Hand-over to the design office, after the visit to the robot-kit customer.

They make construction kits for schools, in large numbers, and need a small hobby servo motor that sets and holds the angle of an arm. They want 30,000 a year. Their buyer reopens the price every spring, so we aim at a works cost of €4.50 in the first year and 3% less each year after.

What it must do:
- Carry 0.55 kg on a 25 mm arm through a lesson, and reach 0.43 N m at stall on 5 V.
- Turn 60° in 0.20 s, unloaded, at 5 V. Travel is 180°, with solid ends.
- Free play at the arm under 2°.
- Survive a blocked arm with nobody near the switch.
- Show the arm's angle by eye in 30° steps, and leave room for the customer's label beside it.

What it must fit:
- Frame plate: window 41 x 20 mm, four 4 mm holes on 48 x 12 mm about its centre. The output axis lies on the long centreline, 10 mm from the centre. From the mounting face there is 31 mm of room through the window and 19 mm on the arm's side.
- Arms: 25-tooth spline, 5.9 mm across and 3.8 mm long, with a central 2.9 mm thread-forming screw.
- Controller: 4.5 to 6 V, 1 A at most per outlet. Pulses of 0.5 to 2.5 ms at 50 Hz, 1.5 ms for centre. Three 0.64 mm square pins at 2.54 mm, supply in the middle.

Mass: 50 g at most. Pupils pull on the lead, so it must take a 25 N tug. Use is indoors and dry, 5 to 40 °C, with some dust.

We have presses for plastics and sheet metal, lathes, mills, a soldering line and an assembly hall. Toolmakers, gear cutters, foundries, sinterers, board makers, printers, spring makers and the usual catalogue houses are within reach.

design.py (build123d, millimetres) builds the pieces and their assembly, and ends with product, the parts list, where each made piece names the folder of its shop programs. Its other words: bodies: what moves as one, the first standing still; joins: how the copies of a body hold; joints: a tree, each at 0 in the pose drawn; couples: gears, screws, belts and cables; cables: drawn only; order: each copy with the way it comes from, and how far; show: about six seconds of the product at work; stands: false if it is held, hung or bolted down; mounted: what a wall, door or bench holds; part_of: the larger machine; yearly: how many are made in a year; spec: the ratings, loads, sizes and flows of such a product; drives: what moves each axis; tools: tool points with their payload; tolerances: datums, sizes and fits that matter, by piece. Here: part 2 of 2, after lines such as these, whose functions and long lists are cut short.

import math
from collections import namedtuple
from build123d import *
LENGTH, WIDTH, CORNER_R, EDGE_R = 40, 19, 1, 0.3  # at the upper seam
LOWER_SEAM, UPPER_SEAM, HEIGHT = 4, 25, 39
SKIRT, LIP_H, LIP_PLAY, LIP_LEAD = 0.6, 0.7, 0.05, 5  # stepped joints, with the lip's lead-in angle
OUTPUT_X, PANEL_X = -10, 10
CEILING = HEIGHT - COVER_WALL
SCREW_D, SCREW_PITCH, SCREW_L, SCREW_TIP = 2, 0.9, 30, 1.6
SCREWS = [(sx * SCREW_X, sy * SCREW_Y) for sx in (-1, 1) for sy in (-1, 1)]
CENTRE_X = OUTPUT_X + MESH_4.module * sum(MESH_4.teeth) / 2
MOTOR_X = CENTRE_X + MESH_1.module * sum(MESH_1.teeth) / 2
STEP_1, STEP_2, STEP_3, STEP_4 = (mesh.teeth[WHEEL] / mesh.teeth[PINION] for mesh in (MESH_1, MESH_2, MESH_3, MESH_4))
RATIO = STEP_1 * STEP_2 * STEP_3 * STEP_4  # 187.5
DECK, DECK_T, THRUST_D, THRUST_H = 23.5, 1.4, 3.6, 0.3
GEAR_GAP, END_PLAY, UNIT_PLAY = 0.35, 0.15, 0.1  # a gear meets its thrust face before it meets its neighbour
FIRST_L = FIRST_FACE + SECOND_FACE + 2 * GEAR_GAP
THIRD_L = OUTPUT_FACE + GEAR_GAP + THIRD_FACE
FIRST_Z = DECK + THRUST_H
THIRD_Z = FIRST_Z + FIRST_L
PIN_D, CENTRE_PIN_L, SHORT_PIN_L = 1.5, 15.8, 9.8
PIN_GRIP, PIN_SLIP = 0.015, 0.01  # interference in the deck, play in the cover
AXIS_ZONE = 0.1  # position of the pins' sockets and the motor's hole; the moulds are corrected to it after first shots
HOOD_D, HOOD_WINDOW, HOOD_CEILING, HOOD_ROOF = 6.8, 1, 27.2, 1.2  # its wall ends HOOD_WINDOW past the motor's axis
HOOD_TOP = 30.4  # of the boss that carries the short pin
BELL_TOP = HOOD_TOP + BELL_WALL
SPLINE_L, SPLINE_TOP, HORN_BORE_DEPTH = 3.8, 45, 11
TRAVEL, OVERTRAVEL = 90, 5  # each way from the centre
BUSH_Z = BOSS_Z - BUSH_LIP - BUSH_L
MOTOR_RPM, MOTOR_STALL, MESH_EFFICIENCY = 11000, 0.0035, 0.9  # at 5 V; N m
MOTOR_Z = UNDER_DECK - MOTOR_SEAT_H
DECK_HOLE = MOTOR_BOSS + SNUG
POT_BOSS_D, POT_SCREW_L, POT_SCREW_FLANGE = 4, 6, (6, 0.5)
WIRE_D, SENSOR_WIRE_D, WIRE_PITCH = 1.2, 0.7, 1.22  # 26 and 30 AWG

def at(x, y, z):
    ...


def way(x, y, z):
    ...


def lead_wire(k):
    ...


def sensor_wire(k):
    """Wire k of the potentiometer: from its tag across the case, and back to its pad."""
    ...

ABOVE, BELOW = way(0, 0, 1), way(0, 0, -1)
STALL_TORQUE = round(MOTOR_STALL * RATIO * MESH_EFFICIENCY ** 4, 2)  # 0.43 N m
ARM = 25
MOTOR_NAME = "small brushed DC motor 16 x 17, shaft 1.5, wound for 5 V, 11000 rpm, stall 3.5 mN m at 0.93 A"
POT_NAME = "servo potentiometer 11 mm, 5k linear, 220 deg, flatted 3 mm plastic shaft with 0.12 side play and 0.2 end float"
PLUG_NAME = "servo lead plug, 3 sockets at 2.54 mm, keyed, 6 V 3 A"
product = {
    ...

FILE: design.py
    "pieces": {
        "Top cover": {"folder": "top_cover", "material": "PBT-GF30", "finish": "black plastic"},
        "Middle case": {"folder": "middle_case", "material": "PBT-GF30", "finish": "black plastic"},
        "Bottom cover": {"folder": "bottom_cover", "material": "PBT-GF30", "finish": "black plastic"},
        "Output gear": {"folder": "output_gear", "material": "acetal (POM)", "finish": "white plastic"},
        "Third gear": {"folder": "third_gear", "material": "PA6-GF30", "finish": "white plastic"},
        "Second gear": {"folder": "second_gear", "material": "acetal (POM)", "finish": "white plastic"},
        "First gear": {"folder": "first_gear", "material": "PA6-GF30", "finish": "white plastic"},
        "Motor pinion": {"folder": "motor_pinion", "material": "brass C360", "finish": "brass"},
        "Control board": {"folder": "control_board", "material": "FR4", "finish": "green plastic"},
        "Strain relief": {"folder": "strain_relief", "material": "TPE", "finish": "black rubber"},
        "Label": {"folder": "label", "material": "PET", "finish": "#f5000f plastic"},
        "Motor": {"bought": MOTOR_NAME, "material": "steel", "finish": "zinc steel", "grams": 16.7},
        "Motor shaft": {"bought": MOTOR_NAME, "material": "steel", "finish": "steel", "grams": 0.3},
        "Potentiometer": {"bought": POT_NAME, "material": "pbt, glass-filled", "finish": "black plastic", "grams": 1.3},
        "Potentiometer shaft": {"bought": POT_NAME, "material": "pa6, glass-filled", "finish": "black plastic", "grams": 0.12},
        "Output bush": {"bought": "sintered bronze bush 6 x 10 x 3", "material": "sintered bronze SINT-A50, sized and oil-soaked", "finish": "bronze", "grams": 1},
        "Centre pin": {"bought": "needle roller 1.5 x 15.8, hardened and ground", "material": "hardened steel", "finish": "steel", "grams": 0.22},
        "Short pin": {"bought": "needle roller 1.5 x 9.8, hardened and ground", "material": "hardened steel", "finish": "steel", "grams": 0.14},
        "Case screw": {"bought": "TAPPING 2x30"},
        "Sensor screw": {"bought": "washer-head tapping screw for plastics 2 x 6", "material": "steel", "finish": "zinc steel", "grams": 0.3,
                         "threads": [{"male": True, "d": SCREW_D, "pitch": -SCREW_PITCH, "from": [0, 0, 0], "to": [0, 0, -POT_SCREW_L]}]},
        "Plug": {"bought": PLUG_NAME, "material": "pa6", "finish": "black plastic", "grams": 0.25},
        "Plug contact": {"bought": PLUG_NAME, "material": "phosphor bronze, gold flash", "finish": "gold", "grams": 0.06},
    },
    "bodies": {
        "case": ["Middle case-1"],
        "output": ["Output gear-1", "Potentiometer shaft-1"],
        "third gear": ["Third gear-1"],
        "second gear": ["Second gear-1"],
        "first gear": ["First gear-1"],
        "rotor": ["Motor shaft-1", "Motor pinion-1"],
    },
    "joins": [
        ["Motor pinion-1", "Motor shaft-1", "press"],
        ["Output bush-1", "Top cover-1", "press"],
        ["Centre pin-1", "Middle case-1", "press"],
        ["Short pin-1", "Middle case-1", "press"],
        ["Potentiometer shaft-1", "Output gear-1", "press"],
        ["Potentiometer-1", "Middle case-1", "snap"],
        ["Motor-1", "Middle case-1", "glue"],
        ["Motor-1", "Control board-1", "solder"],
        ["Label-1", "Top cover-1", "glue"],
    ],
    "joints": [
        {"name": "output", "type": "hinge", "on": "case", "moves": "output", "at": at(OUTPUT_X, 0, BUSH_Z), "axis": ABOVE, "range": [-TRAVEL, TRAVEL]},
        {"name": "third gear", "type": "hinge", "on": "case", "moves": "third gear", "at": at(CENTRE_X, 0, THIRD_Z + THIRD_L / 2), "axis": ABOVE},
        {"name": "second gear", "type": "hinge", "on": "case", "moves": "second gear", "at": at(MOTOR_X, 0, BELL_TOP), "axis": ABOVE},
        {"name": "first gear", "type": "hinge", "on": "case", "moves": "first gear", "at": at(CENTRE_X, 0, FIRST_Z + FIRST_L / 2), "axis": ABOVE},
        {"name": "rotor", "type": "hinge", "on": "case", "moves": "rotor", "at": at(MOTOR_X, 0, MOTOR_Z), "axis": ABOVE},
    ],
    "couples": [
        {"follows": "third gear", "drive": "output", "ratio": -STEP_4, "between": ["Third gear-1", "Output gear-1"]},
        {"follows": "second gear", "drive": "third gear", "ratio": -STEP_3, "between": ["Second gear-1", "Third gear-1"]},
        {"follows": "first gear", "drive": "second gear", "ratio": -STEP_2, "between": ["First gear-1", "Second gear-1"]},
        {"follows": "rotor", "drive": "first gear", "ratio": -STEP_1, "between": ["Motor pinion-1", "First gear-1"]},
    ],
    "drives": [{"joint": "output", "by": ["Motor-1", "Motor shaft-1"], "rated": round(STALL_TORQUE / 3, 2), "peak": STALL_TORQUE,
                "speed": round(6 * MOTOR_RPM / RATIO), "brake": False}],
    # The payload hangs at the end of the arm that the user fits on the spline
    "tools": [{"on": "Output gear-1", "at": at(OUTPUT_X - ARM, 0, SPLINE_TOP - SPLINE_L / 2), "payload_kg": 0.55}],
    # Supply rail: 4.5 to 6 V, 1 A at most, from the kit's controller by the red and brown wires to J1.
    # Logic rail: 3.3 V, 5 mA, from the regulator U2, for the controller U1 and the potentiometer.
    # Command: 0.5 to 2.5 ms at 50 Hz, 1.5 ms for the centre, by the orange wire to U1; R7 holds an open line low.
    # Motor: 0.93 A at stall on 5 V, from the bridge Q1 to Q4 (4 A each); its tags are soldered into the board.
    # Current limit: U1 reads the bridge's shunt R6 and chops the drive at 0.93 A, so the gears see no more than the stall torque on 6 V either.
    # Potentiometer: 0.7 mA, by three wires to the board; U1 reads its wiper.
    # There is no brake or stop button: U1's firmware is to turn the bridge off without pulses, or after 3 s of stall.
    "cables": [
        *[{"d": WIRE_D, "finish": f"{colour} plastic", "through": lead_wire(k)} for k, colour in ((-1, "brown"), (0, "red"), (1, "orange"))],
        *[{"d": SENSOR_WIRE_D, "finish": f"{colour} plastic", "through": sensor_wire(k)} for k, colour in ((-1, "green"), (0, "yellow"), (1, "red"))],
    ],
    "order": [
        {"put": ["Middle case-1"]},
        {"group": "drive", "steps": [
            {"put": ["Motor-1", "Motor shaft-1"]},
            {"put": ["Motor pinion-1"], "from": ABOVE, "travel": 6},
        ]},
        {"put": ["@drive"], "from": BELOW, "travel": 30},
        {"put": ["Potentiometer-1", "Potentiometer shaft-1"], "from": BELOW, "travel": 35},
        {"put": ["Sensor screw-1"], "from": BELOW, "travel": 25},
        # The board comes with lead and relief on it. The potentiometer's wires and the motor's tags are soldered to it from the open side.
        {"put": ["Control board-1"], "from": BELOW, "travel": 6},
        {"put": ["Strain relief-1"], "from": BELOW, "travel": 10},
        {"put": ["Plug-1", "Plug contact-1", "Plug contact-2", "Plug contact-3"], "from": [0, 0, 1], "travel": 10},
        # The gears go in with silicone grease, the output gear with the potentiometer at its centre.
        # The first gear passes under the hood's roof and drops on its spigot; the centre pin is pressed in through it.
        {"put": ["First gear-1"], "path": [way(0, 0, UPPER_SEAM + LIP_H + UNIT_PLAY - FIRST_Z), way(0, WIDTH, 0)]},
        {"put": ["Centre pin-1", "Short pin-1"], "from": ABOVE, "travel": 14},
        {"put": ["Output gear-1"], "from": ABOVE, "travel": 16},
        {"put": ["Second gear-1"], "from": ABOVE, "travel": 20},
        {"put": ["Third gear-1"], "from": ABOVE, "travel": 20},
        {"group": "cover", "steps": [
            {"put": ["Top cover-1"]},
            {"put": ["Output bush-1"], "from": BELOW, "travel": 18},
        ]},
        {"put": ["@cover"], "from": ABOVE, "travel": 24},
        {"put": ["Bottom cover-1"], "from": BELOW, "travel": 10},
        {"put": [f"Case screw-{n + 1}" for n in range(len(SCREWS))], "from": BELOW, "travel": 36},
        {"put": ["Label-1"], "from": ABOVE, "travel": 8},
    ],
    "show": [
        {"move": {"output": TRAVEL}, "seconds": 1.2},
        {"move": {"output": -TRAVEL}, "seconds": 2},
        {"move": {"output": -30}, "seconds": 0.8},
        {"move": {"output": 30}, "seconds": 0.8},
        {"move": {"output": 0}, "seconds": 0.8},
    ],
    "tolerances": {
        "Middle case": {"features": [{"at": [x, 0, z], "d": d, "position": AXIS_ZONE} for x, z, d in (
            (CENTRE_X, DECK, PIN_D - PIN_GRIP), (MOTOR_X, HOOD_TOP - HOOD_ROOF, PIN_D - PIN_GRIP), (MOTOR_X, DECK - DECK_T / 2, DECK_HOLE))]},
        "Top cover": {"features": [{"at": [x, 0, CEILING], "d": PIN_D + PIN_SLIP, "position": AXIS_ZONE} for x in (CENTRE_X, MOTOR_X)]},
    },
    "spec": {
        "grams": 42,
        "volts": 5,
        "watts": 4.7,
        "loads": [{"joint": "output", "newton_metres": STALL_TORQUE},
                  {"on": "Output gear-1", "newtons": round(1000 * STALL_TORQUE / ARM), "way": [0, 0, -1], "at": at(OUTPUT_X, 0, SPLINE_TOP - SPLINE_L / 2)}],
        "work": [{"drive": "rotor", "by": "motor", "out": "output", "travel": 2 * TRAVEL, "newtons": round(1000 * STALL_TORQUE / 3), "rated": 1000 * MOTOR_STALL}],
    },
}
